Operators of server racks need to feed a rack's equipment from one 30 A, 120 V circuit, and to switch each machine's power from a distance: to reboot it, shed load or stagger start-up. The product is a vertical switched power distribution unit that hangs in the rear corner of the rack and takes no rack units.

Equipment sits at every height, so the outlets must be spread along the rack. Staff read load at the unit and over Ethernet. They also use serial, linking, sensor and USB ports. An overload must disconnect only part of the equipment, and the unit must still report it. The controls must be exchangeable from the front while the equipment keeps running. About 4,000 units are needed a year.

| Need | Target or limit |
|---|---|
| Outlets | 24 NEMA 5-20R, each switched alone |
| Plugs side by side | up to 30 mm wide |
| Spread, first to last outlet | at least 1,100 mm |
| Feed | cord with NEMA L5-30P plug; 24 A continuous |
| Overcurrent protection ahead of any outlet | 20 A at most |
| Outlets if the controls fail or are removed | keep their state |
| Size without cord | 1,850 x 62 x 60 mm at most |
| Mass with cord and brackets | 9 kg at most |
| Rack interface | two keyholes 1,244.6 mm apart, for a 12 mm head on a 6.4 mm neck; no tools |
| Plug retention | at least 13 N |
| Push or pull on an outlet | 67 N |
| Pull on the cord | 156 N |
| Touch safety, also with the controls out | no live part within reach of a 12 mm finger |
| Surroundings | dry room, 0 to 50 °C, no fan |

---

## What 24 A and 24 outlets demand

The feed passes 24 A x 120 V = 2,880 W. One outlet may take 20 A, so every contact, lead and relay is sized for 20 A, and the common conductors for 24 A. I hold copper to 5 A/mm². A 10 AWG core has 5.26 mm², which gives 4.6 A/mm² at 24 A.

The mechanical cases are 67 N on an outlet, 156 N on the cord, and the unit's weight on two keyholes.

## One column, with the switching beside it

An outlet body is 24 mm square, and the relays need to be close to it.

| Choice | Alternative | Why it loses |
|---|---|---|
| One column of outlets, off centre | Two columns | At 62 mm overall, two bodies leave about 9 mm of inside width. Some 7 mm remains behind the connectors, too little for power relays. Placed between groups, the relays would need 24 leads of 3.8 mm run along that strip. |
| Two banks of 12, each on a 20 A breaker | Three banks of eight | Two breakers already pass more than the 30 A feed. A third adds a feed and a sensor but no capacity. |
| Latching relays | Relays held in by current | They drop out when control power fails. |
| Two folded channels | One closed extruded tube | Boards and 24 live connections would have to be reached from the ends of a 1.66 m tube. |
| Common neutral and earth buses | Separate leads | 48 more leads and terminations. |

The outlets sit at 35 mm pitch in three groups of eight. Their centres are 37 mm from one side, which leaves a strip about 22 mm wide beside the bodies and 30.8 mm deep in front of the relay boards. Relays and feed wires use it. The breakers are near the cord, and the metering and controller lie between the first two groups. Bank 1 ends halfway along the middle group, so each relay board has two halves. The middle board's are fed separately, and a wire links them on the other two.

## A housing that opens along its whole length

The front channel carries the outlets and boards. The rear channel laps its sides with 0.15 mm of play each side, and a separate cap closes the cord end. Fourteen countersunk M3 screws hold the rear channel to the other two. Their threads are in drawn collars 2.3 mm deep, since 1.2 mm sheet alone holds little more than two turns.

The two channels weigh about (88 + 122) x 1.2 x 1,664 mm³ x 7.85 g/cm³ = 3.3 kg before openings. Sheet of 2 mm would add about 2 kg and break the 9 kg limit.

Two buttons on the back, 28 rack units apart, drop into the keyholes. Their necks are 6.4 mm and their heads 12 mm.

## Holding plugs without loosening the outlet

Each outlet has a 27 mm flange on the face and four sprung barbs behind the sheet. A 67 N pull puts 17 N on each barb. Ribs in the body stop the contacts coming forwards, and a snap-on cap stops them going back.

The live contact has two leaves. The neutral has three, because its T slot takes a blade in either direction. I estimate 13 to 15 N a leaf on the thinnest blade. Two blades at a friction of 0.27 then give about 2 x (15 + 13) x 0.27 = 15 N.

## Power in three layers

Neutral and earth tails curl round 3.1 mm copper wire and are crimped. Its section is 7.5 mm², so 24 A gives 3.2 A/mm². One pair of buses serves the first group, and a longer pair serves the other two.

The live contact ends in a 6.35 mm push-on tab, level with the back of the relay board. Each lead plugs on through a window in the board, so the connection stays reachable after the board is screwed down.

The 24 V supply is tapped ahead of the breakers through its own 2 A fuse, so the controls can report a trip.

## A controller that comes out alone

The fascia hooks in by a tongue at one end and is held by two screws at the other. A steel bay behind its window separates it from the mains. The cable passes through a grommet with a 9.5 mm bore, and 11.6 mm remains behind the bay for through wiring. Metering and the supply stay in the housing.

## Materials and processes at 4,000 units

| Pieces | Material | Process and what it asks |
|---|---|---|
| Channels, cord cap, bay | 1.2 mm galvanised steel DX51D | Turret punched, folded, powder coated after welding; one bend radius, earth points masked |
| Outlet bodies and caps, 96,000 each | PA6 V0 | Moulded; draft, cored rooms, slides for the body's snaps and catches |
| Contacts, 288,000 | 0.8 mm phosphor bronze, tinned | Stamped and formed; one strip thickness, bends of 1.6 mm inside radius |
| Buses | Tinned copper | Straightened and cut wire |
| Fascia, keys | PC-ABS V0 | Moulded; cored bosses |
| Light pipes | Clear PC V0 | Moulded; a head to stop on, crush ribs to hold |
| Boards | FR-4 | Etched and soldered; heavy copper on the relay boards |
| Insulator | PC V0 film | Die cut |
| Buttons | Steel C10C | Cold headed, pierced, zinc plated |

Breakers, relays, supply, current transformers, terminal and fuse blocks, jacks, display, cord and strain-relief bushing are bought. The relays and other small board components are not drawn.

## Building from the face backwards

1. Weld the bay, spacers, posts and studs to the front channel, coat it, and press in the standoffs.
2. Snap in the outlet bodies; add light pipes and live contacts.
3. On the bench, thread the buses through neutral and earth contacts in their caps, crimp them, and snap each row on.
4. Fit the breakers, insulator, terminal and fuse blocks and metering board, then the relay boards. Push on the live leads.
5. Attach the cap with its cord, and connect earth first.
6. Close the rear channel, then hook in the controller.
7. Test earth continuity, insulation, polarity and every relay.

## Check against the brief

| Target | Verdict |
|---|---|
| 24 outlets switched alone | Not shown yet: three boards take eight live leads each, but the relays must still be chosen and drawn |
| 30 mm plugs | Met: 35 mm pitch |
| Spread of 1,100 mm | Met: 1,224 mm |
| L5-30P feed, 24 A continuous | Plug met; temperature rise to be tested |
| Protection of 20 A at most | Met: two 20 A breakers |
| Overload disconnects only part | Open: a bank over 20 A trips alone, but two at 18 A draw 36 A and can trip the 30 A feed; the controls must shed load first |
| State kept | Latching relays would do it, but aren't in the model yet |
| Controls exchanged from the front | Two face screws and a cable loop allow it; to be tried with the outlets loaded |
| Load display and ports | Fitted: display, Ethernet, three data jacks and USB; their functions are to be tested |
| 1,850 x 62 x 60 mm | Met: 1,668 x 56 x 54.5 mm, over the bushing, buttons and a tripped breaker's rocker |
| 9 kg | Estimate 7.8 kg with cord, brackets and trays; to be summed once the brackets, trays and relays are drawn |
| Keyholes | Met: buttons 1,244.6 mm apart, lifted off without tools |
| Retention of 13 N | To be tested; the estimate is 15 N |
| 67 N on an outlet | To be tested |
| 156 N on the cord | To be tested |
| 12 mm finger | Met: the bay's cable opening is 9.5 mm and the vents are 3 mm |
| 0 to 50 °C without a fan | To be tested, after adding up the losses at 24 A; the heat leaves through the skin and side vents |

Plug retention stays open: it has little margin and depends on friction. Below 13 / (2 x 28) = 0.23 the leaves must press harder.

I accept these weak spots:
- An outlet's light shows its relay's state, so it stays lit when the breaker has tripped.
- There is no main switch, so the unit is isolated by pulling its plug.
- A failed relay means opening the housing.

design.py (build123d, millimetres) builds the pieces and their assembly, and ends with product, the parts list, where each made piece names the folder of its shop programs. Its other words: bodies: what moves as one, the first standing still; joins: how the copies of a body hold; joints: a tree, each at 0 in the pose drawn; holds_by: the pair that keeps a setting, or hand, or load; stops: copies that meet at the end of a range; cables: drawn only; order: each copy with the way it comes from, and how far; show: about six seconds of the product at work; stands: false if it is held, hung or bolted down; mounted: what a wall, door or bench holds; yearly: how many are made in a year; spec: the ratings, loads, sizes and flows of such a product; turn: leaves its place by turning; tools: tool points with their payload. Part 1 of 2:

FILE: design.py
"""Vertical 0U switched rack PDU: 24 x NEMA 5-20R in two banks, 120 V, 30 A derated to 24 A."""
from collections import namedtuple

from build123d import *


# Housing: x runs from the cord end, y from the face back, z up from the side it lies on
LENGTH, HEIGHT, DEPTH = 1664, 56, 43
MID = HEIGHT / 2
T, R = 1.2, 1  # sheet and inner bend radius
BEND = T + R
CAP, SEAM_GAP, END_GAP = 46, 0.5, 0.3
NEST = 0.15  # play at each side between the rear channel and what it laps
SIDE = MID - T - NEST
FRONT_LEG, LAP = 19, 8  # the front channel's legs, and where the rear channel's begin
REAR_START, REAR_END = T + END_GAP, LENGTH - T - END_GAP
SEAM_X, SEAM_Y = (200, 692, 1030, 1351), 12.5
END_TAB, FACE_TAB = (28.5, 15, 13, 7.5), (31, 18, FRONT_LEG, SEAM_Y)  # middle, width, length, screw
RELIEF, RELIEF_PAST = 1.5, 0.6
LIP_W, LIP_L, LIP_SPACER, LIP_SCREW, LIP_HOLE = 16, 15, 8, CAP + 8, 3.6  # the cap's lip reaches in behind the front channel and is screwed to it
COLLAR_D, COLLAR_H, CLINCH_HOLE = 3, 1.1, 5.4  # for M3 screws and light pipes; for M4 clinch nuts
SINK_D, SINK_HOLE = 5.4, 3.7
VENT_D, VENT_PITCH, VENT_Y, VENT_ROWS = 3, 5, 21, 4
VENTS = ((185, 32), (700, 36))  # first hole, holes in a row
CORNER_BITE = 3
GLAND_AT, GLAND_D, GLAND_FLATS, GLAND_L, CORD_D = (22, MID), 27.8, 25, 14, 15  # strain-relief bushing in a double-D hole
EARTH_SCREW_AT = (9, 48)
BUTTON_X = [110 + units * 44.45 for units in (0, 28)]  # rack keyholes 28 U apart; the second lies between two relay boards
BUTTON_HEAD, BUTTON_NECK, BUTTON_BORE, BUTTON_SINK = (12, 3), (6.4, 2.5), 4.3, 9

# Outlets, NEMA WD 6 5-20R: x along the row, y up, z out of the face
GROUPS, PER_GROUP, PITCH, OUTLET_Z = (406, 1071, 1385), 8, 35, 37
ROW = (PER_GROUP - 1) * PITCH
OUTLET_X = [first + i * PITCH for first in GROUPS for i in range(PER_GROUP)]
FLANGE, FLANGE_H, FACE_WALL, SLOT_LEAD = 27, 5, 3, 0.9
BLADE_X, EARTH_X, EARTH_Y, BLADE_PITCH = 4.9, -7, -0.8, 12.7
NEUTRAL_Y, LIVE_Y = EARTH_Y + BLADE_PITCH / 2, EARTH_Y - BLADE_PITCH / 2
SLOT_W, LIVE_SLOT, NEUTRAL_SLOT, T_SLOT_TOP, EARTH_HOLE = 2.2, 7, 8.6, 11.9, 5.4
BODY, BODY_H, WINDOW, DRAFT = 24, 17.5, 24.5, 0.5
KEY_W, KEY_TOP = 4.4, 13  # rib over the T slot, which also keys the outlet
ROOM_X, ROOM_Y, PARTITION, PARTITION_X = 10.45, 10.8, 1.2, -0.7
# Ribs (x0, x1, y0, y1) on whose ends the contacts bear when a plug is pulled; the first two also guide the earth pin
SEATS = [(-11, -9.85, -3.3, 3), (-4.15, -1, -1.4, -0.2), (-1, 1.5, -11, -9.3), (-1, 1.5, -5, -3.8), (-1, 2.1, 3.1, 4.3), (8.3, 9.2, -11, -8.6), (8.3, 9.2, -5.7, 4.3)]
TAB_Y, TAB_W, TAB_L, TAB_SLIT = 6.5, 4, 14, 1  # panel snaps
BARB = ((-0.5, 0.15), (0.9, 0.15), (0.9, 0.7), (-0.5, 6.5))  # it closes behind the sheet and its two coats of paint
LID_T, HOOK_W, HOOK_T, HOOK_L, CATCH_W, CATCH_AT, CATCH, CATCH_PLAY = 1.5, 7, 1.2, 12.5, 4, 10, 0.5, 0.1
LED_X, LED_Z, PIPE_D, PIPE_HEAD, PIPE_DOME, PIPE_L = -PITCH / 2, 48, 3, 4.4, 1.2, 30
PIPE_NECK, PIPE_RIBS, PIPE_RIB_ARC = 2.75, 3.08, 18  # the painted hole is 2.86

# Contacts of spring bronze, drawn with no plug in: a U-shaped band, its web toward -y, with a leaf on each wing
# The band twists as the leaves part, and gives about two thirds of their travel
STRIP, STRIP_R, BAND, KINK, SEAT_PLAY = 0.8, 1.6, 5, 1, 0.1
STRIP_BEND = STRIP_R + STRIP / 2
Clip = namedtuple("Clip", "half web ear span leaf")  # wings at x = +-half, web at y = -web, wings' end, the leaves' edges, their throat and tip
LIVE_CLIP = Clip(2.8, 4.9, 4.3, (-2.9, 3.1), ((0.5, -2.5), (2, 1)))  # 15 N a leaf on the thinnest blade, 1.4
NEUTRAL_CLIP = Clip(4.4, 2.2, 4.9, (0.7, 4.9), ((0.3, -2.5), (2, 1)))  # 13 N a leaf on a 20 A plug's cross blade
THIRD_LEAF, LEAF_LEAD = ((0.65, -2.5), (2.1, 1)), (1, 2.5)  # on the neutral's web: 14 N on a 15 A plug's blade, which the other two back
EARTH_CLIP = Clip(3, 5.15, 3.3, (-2.2, 2.2), ((2.25, -2), (3.4, 1.4)))  # 10 N a leaf on the pin of 4.75, which makes first
PUSH_ON, PUSH_ON_L, PUSH_ON_DEPTH, DETENT = 6.35, 7.9, 33.5, (1.7, 4.5)  # quick-connect tab 6.35 x 0.8, UL 310
LIVE_TAB = (BLADE_X - LIVE_CLIP.span[0] - PUSH_ON / 2, LIVE_Y - LIVE_CLIP.half)
FLAG, FLAG_BARREL, FLAG_WIRE = (10, 4.6), 3.2, (-9, 0, -3.8)  # its receptacle, and where the wire leaves it

# Neutral and earth buses of 7.5 mm2 run through the contacts' curled tails, which a press then crimps shut with an indent
BUS_D, BUS_DEPTH, CURL_R, CURL, CURL_END = 3.1, 25.5, STRIP_R, 270, 1
NEUTRAL_BUS_Y = NEUTRAL_Y - NEUTRAL_CLIP.web + STRIP / 2 + CURL_R
EARTH_BUS_Y = EARTH_Y - EARTH_CLIP.half - STRIP / 2 - CURL_R
BUS_START, BUS_END, LONG_BUS_END = -30, ROW + 38.5, GROUPS[2] - GROUPS[1] + ROW + 10  # the long ones serve two groups
SPLICE_D, SPLICE_L, SPLICE_GRIP = 6.4, 20, 8

# Relay boards stand on tapped-through standoffs, whose front ends take the screws of a cord tray
POSTS = [(x, MID + z) for x in (-18, ROW + 26.5) for z in (-7.5, 7.5)]
POST_D, RELAY_Y, PCB, MID_POST = 4.2, 32, 1.6, (ROW / 2, 35.7)
RELAY_BOARD, RELAY_BOARD_X = (ROW + 54, 50), ROW / 2 + 4
FLAG_WINDOW, LEAD_HOLE = (12.5, 6.4), (17, 27.6)  # each live lead plugs onto its outlet through the board
FEED_Z, FEED_TABS, FEED_REACH = 7.5, ((9, -1), (5 * PITCH + 1.5, 1), (ROW + 1.5, 1)), 27  # tabs on the back (foot, way), and a receptacle's end
LINK_HOLES = [(3 * PITCH + 9, FEED_Z), (4 * PITCH + 1.5, FEED_Z)]  # a wire joins a board's halves where one bank has both
RELAY_PORT_X, RELAY_PORT_Z = (0, ROW), 46

BREAKER_X, BREAKER_Z, BREAKER_SCREW, GUARD = (200, 303), 18.5, 23, (36, 19, 3.5)
BREAKER, BREAKER_TAB, TAB_DEPTH, ROCK = (54, 19, 30), 9, 22, 12
BREAKER_WINDOW = (GUARD[0] + 0.6, GUARD[1] + 0.6)

# Inlet and metering
BLOCK_X, BLOCK_HOLES, POLE_X, POLE_Z, POLE_H, EAR = 110, [(0, -18), (0, 18)], 7, 7, 9, 2
FUSE_AT, FUSE, FUSE_EAR = (190, 36), (30, 12, 14), 20
EARTH_STUDS, CAP_STUD, REAR_STUD = [(80, 12), (150, 46)], (37, 44), (250, 46)  # cord and outlets, bonding leads
LUG_L, BARREL, WASHER_T, LUG_T, NUT_H = 16, 2.8, 0.5, 0.8, 3.2
METER_X, METER_BOARD, METER_BOARD_X, SPACER_H, SPACER_BORE = 784, (176, 48), 8, 6, 5.5
METER_HOLES = [(x, y) for x in (-75, -12, 90) for y in (-18, 18)]
SENSOR_AT, SENSOR_H, SUPPLY_AT, METER_MAINS = [(-62, 11.5), (-62, -11.5)], 11.5, (25, 0), (84, 6)
SUPPLY, SUPPLY_PINS = (64.1, 45.6, 23.5), [(28.05, 0), (28.05, 17.5), (-25.95, -10), (-25.95, 10)]
METER_PORTS = [(-50, -18), (-37, -18), (-24, -18)]
FILM, FILM_X, FILM_SIZE, FILM_NOTCH, FILM_R = 0.5, 39, (106, 48), (7, 11), 2

# Controller: places from the middle of the fascia
FASCIA_X, FASCIA, FASCIA_T, FASCIA_GAP = 959, (128, 41), 1.6, 0.5
FASCIA_TOP = FASCIA_T - T
FASCIA_WINDOW = (FASCIA[0] + 2 * FASCIA_GAP, FASCIA[1] + 2 * FASCIA_GAP)
KEYS, KEY_D, KEY_TRAVEL, KEY_BACK, STATUS_AT, STATUS_L = [(-51, 6), (-51, -11)], 12, 0.3, T + 1.5, (-51, 16), 14.5
DISPLAY_AT, GLASS, DISPLAY_PINS = (-18, 0), (28, 30), -16
ETHERNET_AT, ETHERNET = (8, 9), (17, 16)
JACKS_AT, JACK = [(28.5, 9), (28.5, -9), (44.5, -9)], (13, 15)
USB_AT, USB = (42, 9), (7, 14.5)
FASCIA_SCREWS = [(59, -13), (59, 13)]
TONGUE_W, TONGUE_Y, TONGUE_OUT, RIB_T, RIB_H = 26, 7.2, 1.8, 1.2, 12
BOSSES, BOSS_D, PILOT, LEAD_IN = [(-39.5, -15), (-39.5, 15), (8, -12), (48.4, 9)], 4.6, 1.95, (2.6, 7)
CONTROL_Y, CONTROL_X, CONTROL_W, CONTROL_PORT = 16, (-59, 51.3), 37, (-50, -2.5)
BAY_X, BAY_W, BAY_Y, BAY_FEET, BAY_HOLE_X, BAY_HOLE = (-64.5, 53.4), 48.6, 29, (16, 24), -25, 12.7
REST_D, REST_H, BOARD_RESTS, DISPLAY_REST = 5, 11, [(12, -4), (34, 0)], (-7, -5)  # take a push on the jacks and the glass
GASKET_AT, GASKET = (19, 3), 7  # earths the ports' shells to the bay

LOW = (Align.CENTER, Align.CENTER, Align.MIN)
HIGH = (Align.CENTER, Align.CENTER, Align.MAX)
SUB = Mode.SUBTRACT
X, Y, Z = Vector(1, 0, 0), Vector(0, 1, 0), Vector(0, 0, 1)


def facing(way, x, y, z):
    """The place of a piece whose z axis points that way."""
    return Plane((x, y, z), x_dir=Y if way.X else X, z_dir=way).location


def front(x, z, y=0):
    return facing(-Y, x, y, z)


def rear(x, z, y=T):
    return facing(Y, x, y, z)


def on_fascia(at, y=0):
    return front(FASCIA_X + at[0], MID + at[1], y)


def on_meter(at, up=0):
    return rear(METER_X + at[0], MID - at[1], T + SPACER_H + up)


def both_sides(spots):
    """Places on the top and the underside, facing out."""
    return [facing(way, x, y, z) for x, y in spots for way, z in ((Z, HEIGHT), (-Z, 0))]


SEAM_SCREWS = both_sides([(x, SEAM_Y) for x in SEAM_X] + [(LENGTH - END_TAB[3], END_TAB[0])])
CAP_SCREWS = both_sides([(END_TAB[3], END_TAB[0]), (FACE_TAB[0], FACE_TAB[3])])
BREAKER_SCREWS = [front(x + side * BREAKER_SCREW, BREAKER_Z) for x in BREAKER_X for side in (-1, 1)]
LIGHTS = [front(x + LED_X, LED_Z) for x in OUTLET_X]
POST_AT = [(first + x, z) for first in GROUPS for x, z in POSTS]
MID_POST_AT = [(first + MID_POST[0], MID_POST[1]) for first in GROUPS]
FLAG_WINDOWS = [(i * PITCH + LIVE_TAB[0], OUTLET_Z + LIVE_TAB[1]) for i in range(PER_GROUP)]
LEAD_HOLES = [(i * PITCH + LEAD_HOLE[0], LEAD_HOLE[1]) for i in range(PER_GROUP)]


def flange(corner, out, up, width, length):
    """A right-angle bend and its leg: the sheet runs "out" to the outer corner, the leg goes "up"."""
    with BuildPart() as part:
        with BuildSketch(Plane(corner, x_dir=out, z_dir=out.cross(up))):
            with Locations((-BEND, BEND)):
                Circle(BEND)
                Circle(R, mode=SUB)
            Rectangle(BEND, BEND, align=(Align.MAX, Align.MIN), mode=Mode.INTERSECT)
            if length > BEND:
                with Locations((0, BEND)):
                    Rectangle(T, length - BEND, align=(Align.MAX, Align.MIN))
        extrude(amount=width / 2, both=True)
    return part.part


def collared(part, places):
    """The sheet with a drawn collar behind each place on its face, for a thread or a light pipe."""
    with BuildPart() as sheet:
        add(part)
        with Locations(*places):
            Cylinder((COLLAR_D + T) / 2, T + COLLAR_H, align=HIGH)
            Cylinder(COLLAR_D / 2, T + COLLAR_H, align=HIGH, mode=SUB)
    return sheet.part


def tabbed_wall(length, tab, radius=0):
    """A wall of the full height beyond a bend, with a tapped tab folded in at each side."""
    middle, width, tab_l, screw = tab
    root = SIDE - BEND
    with BuildPart() as wall:
        with BuildSketch() as outline:
            with Locations((BEND, 0)):
                Rectangle(length - BEND, HEIGHT, align=(Align.MIN, Align.CENTER))
            if radius:
                fillet(outline.vertices().group_by(Axis.X)[-1], radius)
            with Locations((middle, -MID), (middle, MID)):
                Rectangle(width + 2 * RELIEF, 2 * (MID - root + RELIEF_PAST), mode=SUB)
            with Locations((middle, 0)):
                Rectangle(width, 2 * root)
        extrude(amount=T)
        add([flange((middle, side * SIDE, 0), Y * side, Z, width, tab_l) for side in (-1, 1)])
    return collared(wall.part, [facing(Y * side, middle, side * SIDE, screw) for side in (-1, 1)])


def end_wall():
    with BuildPart() as wall:
        add(tabbed_wall(DEPTH, END_TAB, BEND))
        with Locations((DEPTH, 0)):
            Box(2 * T, LIP_W, T, align=LOW, mode=SUB)
    return wall.part


def make_front_channel():
    start, end, web = CAP + SEAM_GAP, LENGTH - BEND, 2 * (SIDE - BEND)
    with BuildPart() as channel:
        with BuildSketch(Plane.XZ):
            with Locations((start, MID)):
                Rectangle(end - start, web, align=(Align.MIN, Align.CENTER))
            with Locations([(x, OUTLET_Z) for x in OUTLET_X]):
                add(outlet_window(), mode=SUB)
            with Locations(POST_AT):
                Circle(POST_D / 2, mode=SUB)
            with Locations([(x, BREAKER_Z) for x in BREAKER_X]):
                Rectangle(*BREAKER_WINDOW, mode=SUB)
            with Locations((FASCIA_X, MID)):
                Rectangle(*FASCIA_WINDOW, mode=SUB)
        extrude(amount=-T)
        with Locations(BREAKER_SCREWS):
            CounterSinkHole(SINK_HOLE / 2, SINK_D / 2, T, 90)
        add([flange(((start + end) / 2, 0, z), way, Y, end - start, FRONT_LEG) for way, z in ((Z, MID + SIDE), (-Z, MID - SIDE))])
        add(flange((LENGTH, 0, MID), X, Y, web, BEND))
        add(facing(-X, LENGTH, 0, MID) * end_wall())
    return collared(channel.part, [place * Pos(0, 0, SIDE - MID) for place in both_sides([(x, SEAM_Y) for x in SEAM_X])] + LIGHTS)


def rear_leg():
    """A side of the rear channel in x and y; it reaches forward to the face under the cap."""
    with BuildSketch() as leg:
        Polygon((REAR_START, T + SEAM_GAP), (CAP, T + SEAM_GAP), (CAP, LAP), (REAR_END, LAP),
                (REAR_END, DEPTH - BEND), (REAR_START, DEPTH - BEND), align=None)
        with Locations((REAR_START, T + SEAM_GAP)):
            Circle(CORNER_BITE / 2, mode=SUB)
        for x, count in VENTS:
            with Locations((x, VENT_Y)), GridLocations(VENT_PITCH, VENT_PITCH, count, VENT_ROWS, align=Align.MIN):
                Circle(VENT_D / 2, mode=SUB)
    return leg.sketch


def make_rear_channel():
    length, leg = REAR_END - REAR_START, rear_leg()
    with BuildPart() as channel:
        with Locations(rear(LENGTH / 2, MID, DEPTH)):
            Box(length, HEIGHT - 2 * BEND, T, align=HIGH)
        add([flange((LENGTH / 2, DEPTH, z), way, -Y, length, BEND) for way, z in ((Z, HEIGHT), (-Z, 0))])
        for z in (0, HEIGHT - T):
            extrude(Pos(0, 0, z) * leg, T, dir=Z)
        with Locations(SEAM_SCREWS + CAP_SCREWS):
            CounterSinkHole(SINK_HOLE / 2, SINK_D / 2, T, 90)
        with Locations([rear(x, MID, DEPTH) for x in BUTTON_X]):
            Hole(CLINCH_HOLE / 2, T)
    return channel.part


def gland_hole():
    with BuildSketch() as hole:
        Circle(GLAND_D / 2)
        Rectangle(GLAND_FLATS, GLAND_D, mode=Mode.INTERSECT)
    return hole.sketch


def make_cord_cap():
    lip_y = LIP_SPACER + 2 * T
    with BuildPart() as cap:
        add(rear(0, MID, 0) * tabbed_wall(CAP, FACE_TAB))
        with Locations(rear(CAP, MID, 0)):
            Box(2 * (BEND + RELIEF_PAST), LIP_W + 2 * RELIEF, T, align=LOW, mode=SUB)
        with Locations(rear(CAP - BEND - RELIEF_PAST / 2, MID, 0)):
            Box(RELIEF_PAST, LIP_W, T, align=LOW)
        add([flange((CAP, 0, MID), X, Y, LIP_W, lip_y - BEND), flange((CAP - T, lip_y, MID), Y, X, LIP_W, LIP_L)])
        with Locations(rear(LIP_SCREW, MID, lip_y)):
            Hole(LIP_HOLE / 2, T)
        add(flange((0, 0, MID), -X, Y, HEIGHT, BEND))
        add(facing(X, 0, 0, MID) * end_wall())
        extrude(facing(X, 0, *GLAND_AT) * gland_hole(), T, dir=X, mode=SUB)
        with Locations(facing(-X, 0, *EARTH_SCREW_AT)):
            Hole(CLINCH_HOLE / 2, T)
    return cap.part


def make_controller_bay():
    """A hat, spot welded behind the controller's window, that keeps fingers from the mains wiring."""
    with BuildPart() as bay:
        with Locations((sum(BAY_X) / 2, 0, -BAY_Y)):
            Box(BAY_X[1] - BAY_X[0] - 2 * R, BAY_W, T, align=HIGH)
        for x, out, foot in zip(BAY_X, (-X, X), BAY_FEET):
            add(flange((x + out.X * T, 0, -BAY_Y - T), out, Z, BAY_W, BAY_Y - BEND))
            add(flange((x, 0, -T), Z, out, BAY_W, foot))
        with Locations(facing(X, BAY_X[0], 0, -TONGUE_Y - FASCIA_T / 2)):
            Box(TONGUE_W + 2 * FASCIA_GAP, FASCIA_T + FASCIA_GAP, T, align=HIGH, mode=SUB)
        with Locations((BAY_HOLE_X, 0, -BAY_Y)):
            Hole(BAY_HOLE / 2, T)
    return collared(bay.part, [Pos(*at, -T) for at in FASCIA_SCREWS])


def outlet_window():
    with BuildSketch() as window:
        Rectangle(WINDOW, WINDOW)
        with Locations((BLADE_X, 0)):
            Rectangle(KEY_W + WINDOW - BODY, KEY_TOP + (WINDOW - BODY) / 2, align=(Align.CENTER, Align.MIN))
    return window.sketch


def outlet_rooms():
    """One chamber for each contact, cored from behind."""
    with BuildPart() as rooms:
        with BuildSketch(Plane.XY.offset(-BODY_H)):
            Rectangle(2 * ROOM_X, 2 * ROOM_Y)
            with Locations((BLADE_X, 0)):
                Rectangle(SLOT_W + 0.4, T_SLOT_TOP + 0.2, align=(Align.CENTER, Align.MIN))
            with Locations((PARTITION_X, 0)):
                Rectangle(PARTITION, BODY, mode=SUB)
            with Locations((PARTITION_X, EARTH_Y)):
                Rectangle(BODY, PARTITION, align=(Align.MIN, Align.CENTER), mode=SUB)
        extrude(amount=BODY_H + FLANGE_H - FACE_WALL, taper=DRAFT)
        with BuildSketch(Plane.XY.offset(BAND + SEAT_PLAY - BODY_H)):
            for x0, x1, y0, y1 in SEATS:
                with Locations((x0, y0)):
                    Rectangle(x1 - x0, y1 - y0, align=Align.MIN)
        extrude(amount=BODY_H, taper=-DRAFT, mode=SUB)
    return rooms.part


def make_outlet_body():
    with BuildPart() as body:
        with BuildSketch():
            RectangleRounded(FLANGE, FLANGE, 1)
        extrude(amount=FLANGE_H, taper=2 * DRAFT)
        chamfer(body.edges().group_by(Axis.Z)[-1], 0.3)
        with BuildSketch():
            Rectangle(BODY, BODY)
            with Locations((BLADE_X, 0)):
                Rectangle(KEY_W, KEY_TOP, align=(Align.CENTER, Align.MIN))
        extrude(amount=-BODY_H, taper=DRAFT)
        add(outlet_rooms(), mode=SUB)
        with BuildSketch(Plane.XY.offset(FLANGE_H)):
            with Locations((BLADE_X, LIVE_Y)):
                Rectangle(LIVE_SLOT, SLOT_W)
            with Locations((BLADE_X, NEUTRAL_Y)):
                Rectangle(NEUTRAL_SLOT, SLOT_W)
                Rectangle(SLOT_W, T_SLOT_TOP - NEUTRAL_Y, align=(Align.CENTER, Align.MIN))
            with Locations((EARTH_X, EARTH_Y)):
                Circle(EARTH_HOLE / 2)
                Rectangle(EARTH_HOLE / 2, EARTH_HOLE, align=(Align.MAX, Align.CENTER))
        extrude(amount=-FACE_WALL, mode=SUB)
        chamfer([edge for slot in body.faces().sort_by(Axis.Z)[-1].inner_wires() for edge in slot.edges()], SLOT_LEAD)
        for side in (-1, 1):
            with BuildSketch(Plane.YZ.offset(side * BODY / 2)), Locations((-TAB_Y, 0), (TAB_Y, 0)):
                Rectangle(TAB_W + 2 * TAB_SLIT, TAB_L, align=(Align.CENTER, Align.MAX))
                with Locations((0, -T)):
                    Rectangle(TAB_W, TAB_L, align=(Align.CENTER, Align.MAX), mode=SUB)
            extrude(amount=2, both=True, mode=SUB)
            with BuildSketch(Plane.XZ.offset(-TAB_Y), Plane.XZ.offset(TAB_Y)):
                Polygon(*[(side * (BODY / 2 + x), -T - z) for x, z in BARB], align=None)
            extrude(amount=TAB_W / 2, both=True)
            with Locations((side * BODY / 2, 0, CATCH_AT - CATCH_PLAY - BODY_H)):
                Box(2 * (CATCH + 0.2), CATCH_W + 0.6, HOOK_L - CATCH_AT + 2 * CATCH_PLAY, align=LOW, mode=SUB)
    return body.part

def make_outlet_cap():
    with BuildPart() as cap:
        with BuildSketch():
            Rectangle(BODY - 0.4, BODY - 0.4)
            Rectangle(BODY + 2 * HOOK_T, HOOK_W)
            with Locations((BLADE_X, 0)):
                Rectangle(KEY_W - 0.4, KEY_TOP - 0.2, align=(Align.CENTER, Align.MIN))
            for at, span in (((BLADE_X, NEUTRAL_BUS_Y), web_span(NEUTRAL_CLIP)), ((EARTH_X, EARTH_BUS_Y), EARTH_CLIP.span)):
                with Locations(at):
                    Rectangle(span[1] - span[0] + 0.3, 2 * (CURL_R + STRIP) + 0.3, mode=SUB)
            with Locations(LIVE_TAB):
                Rectangle(PUSH_ON + 0.4, STRIP + 0.4, mode=SUB)
            with GridLocations(BODY - 1, 0, 2, 1):
                Rectangle(1, CATCH_W, mode=SUB)
        extrude(amount=-LID_T)
        for side in (-1, 1):
            with BuildSketch(), Locations((side * (BODY + HOOK_T) / 2, 0)):
                Rectangle(HOOK_T, HOOK_W)
            extrude(amount=HOOK_L, taper=DRAFT)
            with BuildSketch(Plane.XZ):
                Polygon(*[(side * (BODY / 2 + x), z) for x, z in ((0.3, CATCH_AT), (-CATCH - 0.1, CATCH_AT), (-CATCH - 0.1, CATCH_AT + 0.4), (0.3, HOOK_L))], align=None)
            extrude(amount=CATCH_W / 2, both=True)
    return cap.part


def web_span(clip):
    return STRIP_BEND - clip.half, clip.half - STRIP_BEND


def leaf_line(root, leaf, side=1):
    """Corners of the middle of a leaf, from the back of the band to the tip."""
    return [(side * out, z) for out, z in ((root, -BODY_H), (root, BAND + KINK - BODY_H), *leaf)]


def strip(plane, corners, span, curl=0):
    """Strip along these corners, which may end in a curl; span lies along the plane's normal."""
    with BuildPart() as part:
        with BuildSketch(plane.offset(span[0])):
            with BuildLine() as middle:
                line = FilletPolyline(*corners, radius=STRIP_BEND) if len(corners) > 2 else Line(*corners)
                if curl:
                    eye = JernArc(line @ 1, line % 1, CURL_R + STRIP / 2, curl)
                    Line(eye @ 1, eye @ 1 + (eye % 1) * CURL_END)
            trace(middle.wire(), STRIP)
        extrude(amount=span[1] - span[0])
    return part.part


def contact(clip):
    half, web, ear, (near, far), leaf = clip
    with BuildPart() as part:
        add(strip(Plane.XY, [(-half, ear), (-half, -web), (half, -web), (half, ear)], (-BODY_H, BAND - BODY_H)))
        add([strip(Plane.XZ, leaf_line(half, leaf, side), (-far, -near)) for side in (-1, 1)])
    return part.part


def make_live_contact():
    near, half = LIVE_CLIP.span[0], LIVE_CLIP.half
    with BuildPart() as part:
        add(contact(LIVE_CLIP))
        with BuildSketch(Plane.YZ.offset(-half)) as tab:
            with Locations((near, -BODY_H)):
                Rectangle(PUSH_ON, PUSH_ON_DEPTH - BODY_H, align=(Align.MIN, Align.MAX))
            chamfer(tab.vertices().group_by(Axis.Y)[0], 1)
            with Locations((near + PUSH_ON / 2, DETENT[1] - PUSH_ON_DEPTH)):
                Circle(DETENT[0] / 2, mode=SUB)
        extrude(amount=STRIP / 2, both=True)
    return part.part


def make_neutral_contact():
    """Three leaves for the T slot, so that either blade meets a formed, sprung face."""
    half, web, _, (near, _), (_, (_, tip)) = NEUTRAL_CLIP
    with BuildPart() as part:
        add(contact(NEUTRAL_CLIP))
        with BuildSketch(Plane.YZ):
            Polygon((near, tip - LEAF_LEAD[1]), (near + 2 * LEAF_LEAD[0], tip + LEAF_LEAD[1]), (near, tip + LEAF_LEAD[1]), align=None)
        extrude(amount=half, both=True, mode=SUB)
        add(strip(Plane.YZ, leaf_line(web, THIRD_LEAF, -1), web_span(NEUTRAL_CLIP)))
        add(strip(Plane.YZ, [(-web, -BODY_H), (-web, -BUS_DEPTH)], web_span(NEUTRAL_CLIP), CURL))
    return part.part


def make_earth_contact():
    with BuildPart() as part:
        add(contact(EARTH_CLIP))
        add(strip(Plane.XZ, [(-EARTH_CLIP.half, -BODY_H), (-EARTH_CLIP.half, -BUS_DEPTH)], EARTH_CLIP.span, -CURL))
    return part.part


def make_bus(end=BUS_END):
    with BuildPart() as bus:
        with BuildSketch(Plane.YZ.offset(BUS_START)):
            Circle(BUS_D / 2)
        extrude(amount=end - BUS_START)
    return bus.part


def make_long_bus():
    return make_bus(LONG_BUS_END)


def make_light_pipe(length=PIPE_L):
    """Its neck passes the hole freely, and six crush ribs hold it."""
    neck = PIPE_NECK / 2
    with BuildPart() as pipe:
        with BuildSketch(Plane.XZ):
            with BuildLine():
                Polyline((0, PIPE_DOME), (0, -length), (neck - length / 100, -length), (neck, -2.5), (neck, 0), (PIPE_HEAD / 2, 0), (PIPE_HEAD / 2, 0.4))
                TangentArc((0, PIPE_DOME), (PIPE_HEAD / 2, 0.4), tangent=(1, 0))
            make_face()
        revolve()
        with PolarLocations(0, 6):
            add(turned((1, 0), (PIPE_RIBS / 2, 0), (PIPE_RIBS / 2, -2), (neck - 0.1, -3), (1, -3), arc=PIPE_RIB_ARC))
    return pipe.part


def make_status_pipe():
    return make_light_pipe(STATUS_L)


def board(size, middle, holes):
    with BuildPart() as part:
        with BuildSketch():
            with Locations(middle):
                RectangleRounded(*size, 1)
            for d, spots in holes.items():
                with Locations(spots):
                    Circle(d / 2, mode=SUB)
        extrude(amount=PCB)
    return part.part


def make_relay_board():
    with BuildPart() as part:
        add(board(RELAY_BOARD, (RELAY_BOARD_X, MID), {3.2: [*POSTS, MID_POST, *LINK_HOLES], 3: LEAD_HOLES}))
        with BuildSketch(), Locations(FLAG_WINDOWS):
            RectangleRounded(*FLAG_WINDOW, 1)
        extrude(amount=PCB, mode=SUB)
    return part.part


def make_metering_board():
    return board(METER_BOARD, (METER_BOARD_X, 0), {3.2: METER_HOLES, 1.5: [(SUPPLY_AT[0] + x, SUPPLY_AT[1] + y) for x, y in SUPPLY_PINS]})


def make_controller_board():
    return board((CONTROL_X[1] - CONTROL_X[0], CONTROL_W), (sum(CONTROL_X) / 2, 0), {2.4: BOSSES})


def film_corners():
    """A rectangle, notched for the four spacers round the metering board's mains end."""
    x, y, (a, b) = FILM_SIZE[0] / 2, FILM_SIZE[1] / 2, FILM_NOTCH
    half = [(x, y - b), (x - a, y - b), (x - a, y), (a - x, y), (a - x, y - b), (-x, y - b)]
    return half + [(-x, -y) for x, y in half]


def make_insulator():
    with BuildPart() as film:
        with BuildSketch() as outline:
            Polygon(*film_corners(), align=None)
            fillet(outline.vertices(), FILM_R)
        extrude(amount=FILM)
    return film.part


def make_fascia():
    left, right = -FASCIA[0] / 2, FASCIA[0] / 2
    with BuildPart() as fascia:
        with BuildSketch(Plane.XY.offset(-T)):
            RectangleRounded(*FASCIA, 0.5)
            with Locations((left, 0)):
                Rectangle(2, TONGUE_W + 1, mode=SUB)
            with Locations((right, 0)):
                Rectangle(2, 6, mode=SUB)
            for size, spots in ((GLASS, [DISPLAY_AT]), (ETHERNET, [ETHERNET_AT]), (JACK, JACKS_AT), (USB, [USB_AT])):
                with Locations(spots):
                    Rectangle(size[0] + 0.6, size[1] + 0.6, mode=SUB)
            with Locations(KEYS):
                Circle(KEY_D / 2 + 0.35, mode=SUB)
            with Locations(STATUS_AT):
                Circle(PIPE_D / 2, mode=SUB)
        extrude(amount=FASCIA_T)
        with Locations([(*at, FASCIA_TOP) for at in FASCIA_SCREWS]):
            CounterSinkHole(1.7, SINK_D / 2, FASCIA_T, 90)
        with BuildSketch(Plane.XY.offset(-T)):
            with Locations([(sum(CONTROL_X) / 2, side * (FASCIA[1] - RIB_T) / 2) for side in (-1, 1)]):
                Rectangle(CONTROL_X[1] - CONTROL_X[0], RIB_T)
        extrude(amount=-RIB_H, taper=DRAFT)
        for z, draft in ((-T, 0), (-TONGUE_Y - FASCIA_T, 0.15)):
            with BuildSketch(Plane.XY.offset(z)), Locations((left + 1 - draft, 0)):
                Rectangle(FASCIA_T, TONGUE_W + 0.3 - 2 * draft, align=(Align.MIN, Align.CENTER))
        loft()
        with Locations((left - TONGUE_OUT, 0, -TONGUE_Y)):
            Box(TONGUE_OUT + 1, TONGUE_W, FASCIA_T, align=(Align.MIN, Align.CENTER, Align.MAX))
        with BuildSketch(Plane.XY.offset(-CONTROL_Y)), Locations(BOSSES):
            Circle(BOSS_D / 2)
        extrude(amount=CONTROL_Y - T, taper=-DRAFT)
        with BuildSketch(Plane.XY.offset(-CONTROL_Y)), Locations(BOSSES):
            Circle(PILOT / 2)
        extrude(amount=CONTROL_Y - T, taper=DRAFT, mode=SUB)
        with BuildSketch(Plane.XY.offset(-CONTROL_Y)), Locations(BOSSES):
            Circle(LEAD_IN[0] / 2)
        extrude(amount=LEAD_IN[1], taper=DRAFT, mode=SUB)
    return fascia.part


def turned(*points, arc=360):
    with BuildPart() as part:
        with BuildSketch(Plane.XZ):
            Polygon(*points, align=None)
        revolve(revolution_arc=arc)
    return part.part


def make_key():
    """Its slit socket springs onto the switch's plunger; its rim, 0.5 behind the fascia, keeps it captive."""
    r = KEY_D / 2
    with BuildPart() as key:
        add(turned((0, 0.8), (r - 0.3, 0.8), (r, 0.5), (r, 1 - KEY_BACK), (r + 1, 1 - KEY_BACK), (r + 1, -KEY_BACK), (r - 1.2, -KEY_BACK), (r - 1.2, -1),
                   (2.8, -1), (2.75, -4.5), (1.71, -4.5), (1.71, -1), (0, -1)))
        with Locations((0, 0, -1)):
            Box(0.8, 6, 4, align=HIGH, mode=SUB)
    return key.part


def button_outline():
    (head_d, head_h), (neck_d, neck_h) = BUTTON_HEAD, BUTTON_NECK
    head, neck, bore, top = head_d / 2, neck_d / 2, BUTTON_BORE / 2, neck_h + head_h
    return [(bore, 0), (neck, 0), (neck, neck_h - 0.3), (neck + 0.3, neck_h), (head - 0.3, neck_h), (head, neck_h + 0.3), (head, top - 0.5),
            (head - 0.5, top), (BUTTON_SINK / 2, top), (bore, top - BUTTON_SINK / 2 + bore)]


def make_mounting_button():
    return turned(*button_outline())


# Bought parts

def make_flat_screw(length, d=3, head=SINK_D):
    with BuildPart() as screw:
        add(turned((0, 0), (head / 2, 0), (d / 2, (d - head) / 2), (d / 2, -length), (0, -length)))
        for angle in (0, 90):
            Box(head / 2, 0.7, 2, rotation=(0, 0, angle), mode=SUB)
    return screw.part


def make_pan_screw(d, length, head, height):
    return turned((0, height), (head * 0.3, height), (head / 2, height * 0.45), (head / 2, 0), (d / 2, 0), (d / 2, -length), (0, -length))


def make_ring(bore, d, height):
    return turned((bore / 2, 0), (d / 2, 0), (d / 2, height), (bore / 2, height))


def make_nut(bore, flats, height):
    with BuildPart() as nut:
        with BuildSketch():
            RegularPolygon(flats / 2, 6, major_radius=False, rotation=30)
            Circle(bore / 2, mode=SUB)
        extrude(amount=height)
    return nut.part


def make_clinch_nut():
    return turned((2, -0.9), (CLINCH_HOLE / 2, -0.9), (CLINCH_HOLE / 2, 0), (3.95, 0), (3.95, 2), (2, 2))


def make_weld_spacer(d=6, height=SPACER_H):
    return turned((0, 0), (d / 2, 0), (d / 2, height), (1.5, height), (1.5, height - SPACER_BORE), (0, height - SPACER_BORE))


def make_earth_stud():
    return turned((0, 0), (2, 0), (2, 12), (0, 12))


def make_ring_lug():
    with BuildPart() as lug:
        with BuildSketch():
            Circle(4.5)
            Rectangle(LUG_L, 4, align=(Align.MIN, Align.CENTER))
            Circle(2.15, mode=SUB)
        extrude(amount=LUG_T)
        with BuildSketch(Plane.YZ.offset(LUG_L)), Locations((0, BARREL)):
            Circle(BARREL)
        extrude(amount=-8)
    return lug.part


def make_cord_gland():
    """Its two halves squeeze the cord's jacket, and lock behind the sheet; the mouth is flared."""
    r, cord = GLAND_D / 2, CORD_D / 2
    with BuildPart() as gland:
        add(turned((cord, 0), (r - 0.1, 0), (r - 0.1, T + 0.15), (r + 0.7, T + 0.15), (r + 0.7, 3), (r - 1, GLAND_L), (cord, GLAND_L)))
        Box(GLAND_FLATS - 0.2, 2 * GLAND_D, GLAND_L, align=LOW, mode=Mode.INTERSECT)
        add(turned((cord, 0), (cord, -1), (cord + 1, -3), (cord + 3, -4), (r + 1, -4), (r + 2, -3), (r + 2, 0)))
    return gland.part


def make_receptacle():
    """Insulated flag receptacle, as pushed on; the tab comes from +z, and ends at the origin."""
    with BuildPart() as flag:
        with BuildSketch(Plane.XY.offset(FLAG_WIRE[2])):
            RectangleRounded(*FLAG, 1)
        extrude(amount=PUSH_ON_L - FLAG_WIRE[2])
        with BuildSketch(Plane(FLAG_WIRE, z_dir=X)):
            Circle(FLAG_BARREL)
        extrude(amount=FLAG[0] / 2 - FLAG_WIRE[0])
        Box(PUSH_ON, STRIP - 0.04, PUSH_ON_L, align=LOW, mode=SUB)
    return flag.part


def make_splice():
    """As crimped on a bus, which comes from +z and ends at the origin."""
    bus, r = BUS_D / 2, SPLICE_D / 2
    return turned((0, 0), (bus, 0), (bus, SPLICE_GRIP), (r, SPLICE_GRIP), (r, SPLICE_GRIP - SPLICE_L), (0, SPLICE_GRIP - SPLICE_L))


def make_fuse_block():
    with BuildPart() as block:
        Box(*FUSE, align=LOW)
        with Locations((FUSE_EAR, 0)):
            Box(2 * FUSE_EAR - FUSE[0], FUSE[1], EAR, align=LOW)
            Hole(1.7)
    return block.part


def make_gasket():
    with BuildPart() as gasket:
        Box(GASKET, GASKET, BAY_Y - CONTROL_Y - PCB, align=LOW)
    return gasket.part


def make_plug():
    """NEMA L5-30P: three curved locking blades, keyed by the earth blade's flag; their hooks are left out"""
    with BuildPart() as plug:
        add(turned((0, 0), (21, 0), (21, -35), (17, -55), (10, -65), (9, -85), (0, -85)))
        with BuildSketch():
            Circle(13.6)
            Circle(11.8, mode=SUB)
            with BuildSketch(mode=Mode.INTERSECT), PolarLocations(12.7, 3):
                Rectangle(6, 10)
            with Locations((10, 4.1)):
                Rectangle(4, 1.8)
        extrude(amount=22)
    return plug.part


def make_terminal_block():
    with BuildPart() as block:
        Box(12, 44, EAR, align=LOW)
        Box(28, 28, POLE_H, align=LOW)
        with GridLocations(0, 13, 1, 3):
            Box(28, 2, POLE_H + 9, align=LOW)
        with Locations((0, 0, POLE_H)), GridLocations(2 * POLE_X, 2 * POLE_Z - 1, 2, 2):
            Cylinder(4.5, 4, align=LOW)
        with Locations(BLOCK_HOLES):
            Hole(1.7)
    return block.part


def make_breaker():
    """Its guard covers the rocker's off end, but for a slot for a screwdriver."""
    with BuildPart() as breaker:
        with Locations((0, 0, -T)):
            Box(*BREAKER, align=HIGH)
            Box(*GUARD[:2], GUARD[2] + T, align=LOW)
        chamfer(breaker.edges().group_by(Axis.Z)[-1].filter_by(Axis.Y), 2)
        Box(29, 13.4, 5, mode=SUB)
        with Locations((0, 0, -2.5)):
            Box(29, 13.4, 5, mode=SUB)
        with Locations((-6.5, 0)):
            Box(16, 13.4, 10, mode=SUB)
        with Locations((12, 0)):
            Box(1.6, 5, 10, mode=SUB)
        with Locations((0, 0, -1)):
            Cylinder(1.5, 17, rotation=(90, 0, 0), mode=SUB)
        with Locations((0, 0, -TAB_DEPTH)), GridLocations(BREAKER[0] + BREAKER_TAB, 0, 2, 1):
            Box(BREAKER_TAB, PUSH_ON, STRIP)
        with Locations((0, 0, -T)), GridLocations(2 * BREAKER_SCREW, 0, 2, 1):
            Cylinder(1.5, 6, align=HIGH, mode=SUB)
    return breaker.part


def make_breaker_rocker():
    with BuildPart() as rocker:
        with BuildSketch(Plane.XZ):
            Polygon((-13.5, -2.5), (0, -3), (13.5, -1), (13.5, 2.5), (2, 2), (0.5, 2), (-0.5, 4.2), (-2, 4.2), (-6, 3.3), (-13.5, 3.3), align=None)
        extrude(amount=6.5, both=True)
        with Locations((0, 0, -1)):
            Cylinder(1.45, 16.8, rotation=(90, 0, 0))
    return rocker.part


def make_supply():
    with BuildPart() as supply:
        Box(*SUPPLY, align=LOW)
        fillet(supply.edges().filter_by(Axis.Z), 1.5)
    return supply.part


def make_current_sensor():
    with BuildPart() as sensor:
        with BuildSketch(Plane.YZ):
            Rectangle(20, SENSOR_H, align=(Align.CENTER, Align.MIN))
            with Locations((0, SENSOR_H)):
                Circle(10)
                Circle(4, mode=SUB)
        extrude(amount=5, both=True)
    return sensor.part


def make_jack(size=JACK):
    """RJ45 to IEC 60603-7, latch toward +x."""
    mouth = size[0] / 2 - 11.3
    with BuildPart() as jack:
        Box(*size, CONTROL_Y + FASCIA_TOP, align=LOW)
        for x, w, start, end in ((6.8, 11.9, 0, 8.9), (8.3, 6.3, 0, 11.5), (10, 4.06, 0, 11.5), (10, 6.3, 2.4, 11.5)):
            with Locations((mouth, 0, CONTROL_Y + FASCIA_TOP - start)):
                Box(x, w, end - start, align=(Align.MIN, Align.CENTER, Align.MAX), mode=SUB)
    return jack.part


def make_usb_socket():
    """USB type A, for a plug of 12 x 4.5."""
    with BuildPart() as socket:
        Box(*USB, CONTROL_Y + FASCIA_TOP, align=LOW)
        fillet(socket.edges().filter_by(Axis.Z), 1)
        with BuildSketch(Plane.XY.offset(CONTROL_Y + FASCIA_TOP)):
            Rectangle(5.12, 12.5)
            with Locations((1, 0)):
                Rectangle(1.84, 11.1, mode=SUB)
        extrude(amount=-8.7, mode=SUB)
    return socket.part


def make_display():
    with BuildPart() as display:
        with Locations((0, 0, REST_H)):
            Box(*GLASS, 5.2, align=LOW)
            with Locations((-0.75, 0)):
                Box(33.5, 34, 3.5, align=LOW)
        with Locations((DISPLAY_PINS, 0)):
            Box(2.5, 20.3, REST_H, align=LOW)
    return display.part


def make_key_switch():
    with BuildPart() as switch:
        Box(6, 6, 3.6, align=LOW)
        with Locations((0, 0, 1)):
            Cylinder(1.8, 3, align=LOW, mode=SUB)
    return switch.part


def make_key_plunger():
    return turned((0, 1 + KEY_TRAVEL), (1.75, 1 + KEY_TRAVEL), (1.75, CONTROL_Y - 1), (0, CONTROL_Y - 1))


def make_rest():
    return turned((0, 0), (REST_D / 2, 0), (REST_D / 2, REST_H), (0, REST_H))


def make_grommet():
    r = BAY_HOLE / 2
    return turned((r - 1.6, 1.5), (r + 1.5, 1.5), (r + 1.5, 0), (r, 0), (r, -T), (r + 1.5, -T), (r + 1.5, -T - 1.5), (r - 1.6, -T - 1.5))


OUTLETS = [front(x, OUTLET_Z) for x in OUTLET_X]
BUS_Z = [OUTLET_Z + y for y in (NEUTRAL_BUS_Y, EARTH_BUS_Y)]
SPLICES = [facing(way, x, BUS_DEPTH, z) for way, x in ((X, GROUPS[0] + BUS_START), (-X, GROUPS[0] + BUS_END), (X, GROUPS[1] + BUS_START)) for z in BUS_Z]
LIVE_FLAGS = [place * Pos(*LIVE_TAB, -PUSH_ON_DEPTH) for place in OUTLETS]
BREAKER_FLAGS = [Plane((x + side * (BREAKER[0] / 2 + BREAKER_TAB), TAB_DEPTH, BREAKER_Z), x_dir=Z * side, z_dir=-X * side).location for x in BREAKER_X for side in (-1, 1)]
# Weld spacers (x, z, and the thickness screwed onto each): metering board, terminal block, fuse block
SPACER_AT = [*[(METER_X + x, MID - y, PCB) for x, y in METER_HOLES], *[(BLOCK_X + x, MID - y, EAR) for x, y in BLOCK_HOLES],
             (FUSE_AT[0] + FUSE_EAR, FUSE_AT[1], EAR)]
STUDS = [rear(*at) for at in (*EARTH_STUDS, CAP_STUD)] + [front(*REAR_STUD, DEPTH - T)]
STUDS.append(STUDS[0] * Pos(0, 0, WASHER_T + LUG_T + NUT_H))  # the outlets' earth lies over the cord's own nut
LUG_TURNS = [(180,), (180, 0), (0,), (180,), (-90,)]
LUGS = [stud * Pos(0, 0, WASHER_T + i * LUG_T) * Rot(0, 0, turn) for stud, turns in zip(STUDS, LUG_TURNS) for i, turn in enumerate(turns)]
PLUG_AT = (330, 72, 21)

if __name__ == "__main__":
    body, lid, live, neutral, earth = make_outlet_body(), make_outlet_cap(), make_live_contact(), make_neutral_contact(), make_earth_contact()

    bus, long_bus, pipe, relay_board = make_bus(), make_long_bus(), make_light_pipe(), make_relay_board()
    flag, splice, post = make_receptacle(), make_splice(), make_weld_spacer(5, RELAY_Y - T)
    seam_screw, screw, rest = make_flat_screw(4), make_flat_screw(5), make_rest()
    board_screw, boss_screw = make_pan_screw(3, 6, 5.6, 2.4), make_pan_screw(2.2, 13, 4.2, 1.8)
    standoff, spacer, stud, lug = make_ring(3, POST_D, RELAY_Y), make_weld_spacer(), make_earth_stud(), make_ring_lug()
    washer, nut, button, button_screw = make_ring(4.3, 8, WASHER_T), make_nut(4, 7, NUT_H), make_mounting_button(), make_flat_screw(10, 4, BUTTON_SINK)
    breaker, rocker, sensor, jack = make_breaker(), make_breaker_rocker(), make_current_sensor(), make_jack()
    key, switch, plunger, clinch_nut = make_key(), make_key_switch(), make_key_plunger(), make_clinch_nut()
    assembly = Compound(children=[
        Location() * make_front_channel(),  # Front channel-1
        Location() * make_rear_channel(),  # Rear channel-1
        Location() * make_cord_cap(),  # Cord cap-1
        on_fascia((0, 0)) * make_controller_bay(),  # Controller bay-1
        *[place * seam_screw for place in SEAM_SCREWS + CAP_SCREWS],  # Housing screw
        *[place * body for place in OUTLETS],  # Outlet body
        *[place * Pos(0, 0, -BODY_H) * lid for place in OUTLETS],  # Outlet cap
        *[place * Pos(BLADE_X, LIVE_Y) * Rot(0, 0, 90) * live for place in OUTLETS],  # Live contact
        *[place * Pos(BLADE_X, NEUTRAL_Y) * neutral for place in OUTLETS],  # Neutral contact
        *[place * Pos(EARTH_X, EARTH_Y) * Rot(0, 0, 90) * earth for place in OUTLETS],  # Earth contact
        front(GROUPS[0], BUS_Z[0], BUS_DEPTH) * bus,  # Neutral bus-1
        front(GROUPS[0], BUS_Z[1], BUS_DEPTH) * bus,  # Earth bus-1
        front(GROUPS[1], BUS_Z[0], BUS_DEPTH) * long_bus,  # Long neutral bus-1
        front(GROUPS[1], BUS_Z[1], BUS_DEPTH) * long_bus,  # Long earth bus-1
        *[place * splice for place in SPLICES],  # Splice
        *[place * flag for place in LIVE_FLAGS + BREAKER_FLAGS],  # Receptacle
        *[place * pipe for place in LIGHTS],  # Light pipe
        *[rear(x, z, 0) * standoff for x, z in POST_AT],  # Standoff
        *[rear(x, z) * post for x, z in MID_POST_AT],  # Weld post
        *[front(x, 0, RELAY_Y + PCB) * relay_board for x in GROUPS],  # Relay board
        *[rear(x, z, RELAY_Y + PCB) * board_screw for x, z in POST_AT + MID_POST_AT],  # Board screw
        *[front(x, BREAKER_Z) * breaker for x in BREAKER_X],  # Breaker
        *[front(x, BREAKER_Z) * rocker for x in BREAKER_X],  # Breaker rocker
        *[place * screw for place in BREAKER_SCREWS],  # Breaker screw
        *[rear(x, z) * spacer for x, z, _ in SPACER_AT],  # Weld spacer
        rear(LIP_SCREW, MID) * make_weld_spacer(6, LIP_SPACER),  # Lip spacer-1
        rear(LIP_SCREW, MID, LIP_SPACER + 2 * T) * board_screw,  # Lip screw-1
        rear(METER_X + FILM_X, MID) * make_insulator(),  # Insulator-1
        on_meter((0, 0)) * make_metering_board(),  # Metering board-1
        on_meter(SUPPLY_AT, PCB) * make_supply(),  # Supply module-1
        *[on_meter(at, PCB) * sensor for at in SENSOR_AT],  # Current sensor
        rear(BLOCK_X, MID, T + SPACER_H) * make_terminal_block(),  # Terminal block-1
        rear(*FUSE_AT, T + SPACER_H) * make_fuse_block(),  # Fuse block-1
        *[rear(x, z, T + SPACER_H + grip) * board_screw for x, z, grip in SPACER_AT],  # Board screw
        *[place * stud for place in STUDS[:-1]],  # Earth stud
        *[place * washer for place in STUDS],  # Toothed washer
        *[place * lug for place in LUGS],  # Earth lug
        *[place * Pos(0, 0, WASHER_T + len(turns) * LUG_T) * nut for place, turns in zip(STUDS, LUG_TURNS)],  # Earth nut
        *[front(x, MID, DEPTH - T) * clinch_nut for x in BUTTON_X],  # Clinch nut
        facing(X, T, *EARTH_SCREW_AT) * clinch_nut,  # Clinch nut-3
        facing(-X, 0, *EARTH_SCREW_AT) * washer,  # Toothed washer-6
        facing(-X, -WASHER_T, *EARTH_SCREW_AT) * make_pan_screw(4, 6, 8, 3.1),  # Earth screw-1
        facing(X, 0, *GLAND_AT) * make_cord_gland(),  # Cord gland-1
        facing(-X, *PLUG_AT) * make_plug(),  # Plug-1
        *[rear(x, MID, DEPTH) * button for x in BUTTON_X],  # Mounting button
        *[rear(x, MID, DEPTH + BUTTON_NECK[1] + BUTTON_HEAD[1]) * button_screw for x in BUTTON_X],  # Button screw
        on_fascia((BAY_HOLE_X, 0), BAY_Y) * make_grommet(),  # Grommet-1
        *[on_fascia(at, BAY_Y) * rest for at in BOARD_RESTS],  # Rest
        on_fascia(DISPLAY_REST, CONTROL_Y) * rest,  # Rest-3
        on_fascia(GASKET_AT, BAY_Y) * make_gasket(),  # Earthing pad-1
        on_fascia((0, 0)) * make_fascia(),  # Fascia-1
        on_fascia((0, 0), CONTROL_Y + PCB) * make_controller_board(),  # Controller board-1
        on_fascia(DISPLAY_AT, CONTROL_Y) * make_display(),  # Display-1
        on_fascia(ETHERNET_AT, CONTROL_Y) * make_jack(ETHERNET),  # Ethernet jack-1
        *[on_fascia(at, CONTROL_Y) * jack for at in JACKS_AT],  # Data jack
        on_fascia(USB_AT, CONTROL_Y) * make_usb_socket(),  # USB socket-1
        *[on_fascia(at, CONTROL_Y) * switch for at in KEYS],  # Key switch
        *[on_fascia(at, CONTROL_Y) * plunger for at in KEYS],  # Key plunger
        *[on_fascia(at) * key for at in KEYS],  # Key
        on_fascia(STATUS_AT, -FASCIA_TOP) * make_status_pipe(),  # Status pipe-1
        *[rear(FASCIA_X + x, MID + y, CONTROL_Y + PCB) * boss_screw for x, y in BOSSES],  # Boss screw
        *[on_fascia(at, -FASCIA_TOP) * screw for at in FASCIA_SCREWS],  # Fascia screw
    ])


def copies(name, last, first=1):
    return [f"{name}-{i}" for i in range(first, last + 1)]


def put(names, way, travel=45):
    return {"put": names, "from": way, "travel": travel}


def made(folder, material, finish):
    return {"folder": folder, "material": material, "finish": finish}


def bought(name, material, finish, grams, **more):
    return {"bought": name, "material": material, "finish": finish, "grams": grams, **more}


def thread(male, d, pitch, start, end, x=0):
    return {"male": male, "d": d, "pitch": pitch, "from": [x, 0, start], "to": [x, 0, end]}


def flat_screw(length):
    return bought(f"undercut flat head screw M3x{length} for thin sheet, head 5.4 x 1.2, cross recess", "steel", "blackened steel", 0.3,
                  threads=[thread(True, 3, 0.5, -1.2, -length)])


def tapped_stud(d, height, grams):
    return bought(f"weld stud ISO 13918 IT, M3 inside, {d} x {height:g}", "steel", "steel", grams, threads=[thread(False, 3, 0.5, height, height - SPACER_BORE)])


def cable(d, colour, *points):
    """At each point the cable follows the runs that meet there, by their lengths."""
    runs = [Vector(b) - Vector(a) for a, b in zip(points, points[1:])]
    ways = [runs[0], *[a * a.length + b * b.length for a, b in zip(runs, runs[1:])], runs[-1]]
    return {"d": d, "finish": f"{colour} plastic",
            "through": [["frame", list(p), list(way.normalized())] for p, way in zip(points, ways)]}


def pole(side, z):
    return BLOCK_X + side * POLE_X, T + SPACER_H + POLE_H + 4, MID + z * POLE_Z


def leaving(place, at, way):
    """A wire's end in a terminal, and a point just outside it."""
    return [tuple((place * Pos(Vector(at) + way * out)).position) for out in (0, 2)]


def breaker_wire(bank, load):
    return leaving(BREAKER_FLAGS[2 * bank + load], FLAG_WIRE, -X)


def splice_wire(n):
    return leaving(SPLICES[n - 1], (0, 0, SPLICE_GRIP - SPLICE_L), -Z)


def fuse_wire(side):
    return leaving(rear(*FUSE_AT, T + SPACER_H), (side * FUSE[0] / 2, 0, 10), X * side)


def feed_wire(group, tab):
    """From a receptacle on the back of a relay board; the inner tab's wire steps aside to pass the outer one."""
    foot, way = FEED_TABS[tab]
    x = GROUPS[group] + foot + way * FEED_REACH
    return [(x, BEHIND, FEED_Z), (x + 2 * way, BEHIND, FEED_Z)] + ([(x + 30, BEHIND + 1.5, 17.5), (x + 70, BEHIND + 1.5, 17.5)] if tab == 1 else [])


def half_link(group):
    (a, z), (b, _) = [(GROUPS[group] + x, z) for x, z in LINK_HOLES]
    return [(a, RELAY_Y, z), (a, RELAY_Y - 3, z), ((a + b) / 2, RELAY_Y - 12, z), (b, RELAY_Y - 3, z), (b, RELAY_Y, z)]


def live_lead(x, flag):
    """From an outlet's receptacle, in a loop behind the board, to the hole beside its relay."""
    hole_x, hole_z = x + LEAD_HOLE[0], LEAD_HOLE[1]
    return [*leaving(flag, FLAG_WIRE, -X), (x - 11, BEHIND, 32), (x - 5, BEHIND, 37), (x + 8, BEHIND + 1, 36.5), (hole_x - 1, BEHIND + 1.5, hole_z + 3.5),
            (hole_x, RELAY_Y + PCB + 2, hole_z), (hole_x, RELAY_Y + PCB, hole_z)]


def through_sensor(bank):
    x, y, z = on_meter(SENSOR_AT[bank], PCB + SENSOR_H).position
    return [(x - 14, y, z), (x + 12, y, z)]


def behind(z):
    """Over the supply and behind the controller's bay."""
    return [(METER_X - 15, 36, z), (FASCIA_X + 47, 34, z)]


def meter_port(at, up=8):
    x, y, z = on_meter(at, PCB + up).position
    return [(x, y, z), (x, y + 9, z)]


def relay_port(group, end):
    x, out = GROUPS[group] + RELAY_PORT_X[end], 1 if end else -1
    return [(x + out * 6, RELAY_Y + PCB + 2.5, RELAY_PORT_Z), (x + out * 24, RELAY_Y + PCB + 3, RELAY_PORT_Z)]


def lug_end(n):
    return tuple((LUGS[n - 1] * Pos(LUG_L, 0, BARREL)).position)


CORD_END, BEHIND = GLAND_L + 10, PUSH_ON_DEPTH - FLAG_WIRE[2]
AWG10, MM4, AWG16, BUS_CABLE = 4.2, 3.8, 2.8, 3.5  # over the insulation; MM4 has 4 mm2
CABLES = [  # stranded; routes; ties, the block's ring lugs and the receptacles on the boards' tabs are left out
    cable(CORD_D, "black", (CORD_END, *GLAND_AT), (-5, *GLAND_AT), (-20, *GLAND_AT), (-50, 22, 19), (-80, 28, 8), (-118, 70, 7.5), (-100, 125, 7.5), (-40, 150, 7.5),
          (1480, 150, 7.5), (1535, 111, 7.5), (1480, 72, 7.5), (540, 72, 7.5), (PLUG_AT[0] + 125, *PLUG_AT[1:]), (PLUG_AT[0] + 85, *PLUG_AT[1:])),
    cable(AWG10, "black", (CORD_END, 24, MID - 2), (85, 21, MID - POLE_Z), pole(-1, -1)),
    cable(AWG10, "white", (CORD_END, 22, MID + 3), (85, 21, MID + POLE_Z), pole(-1, 1)),
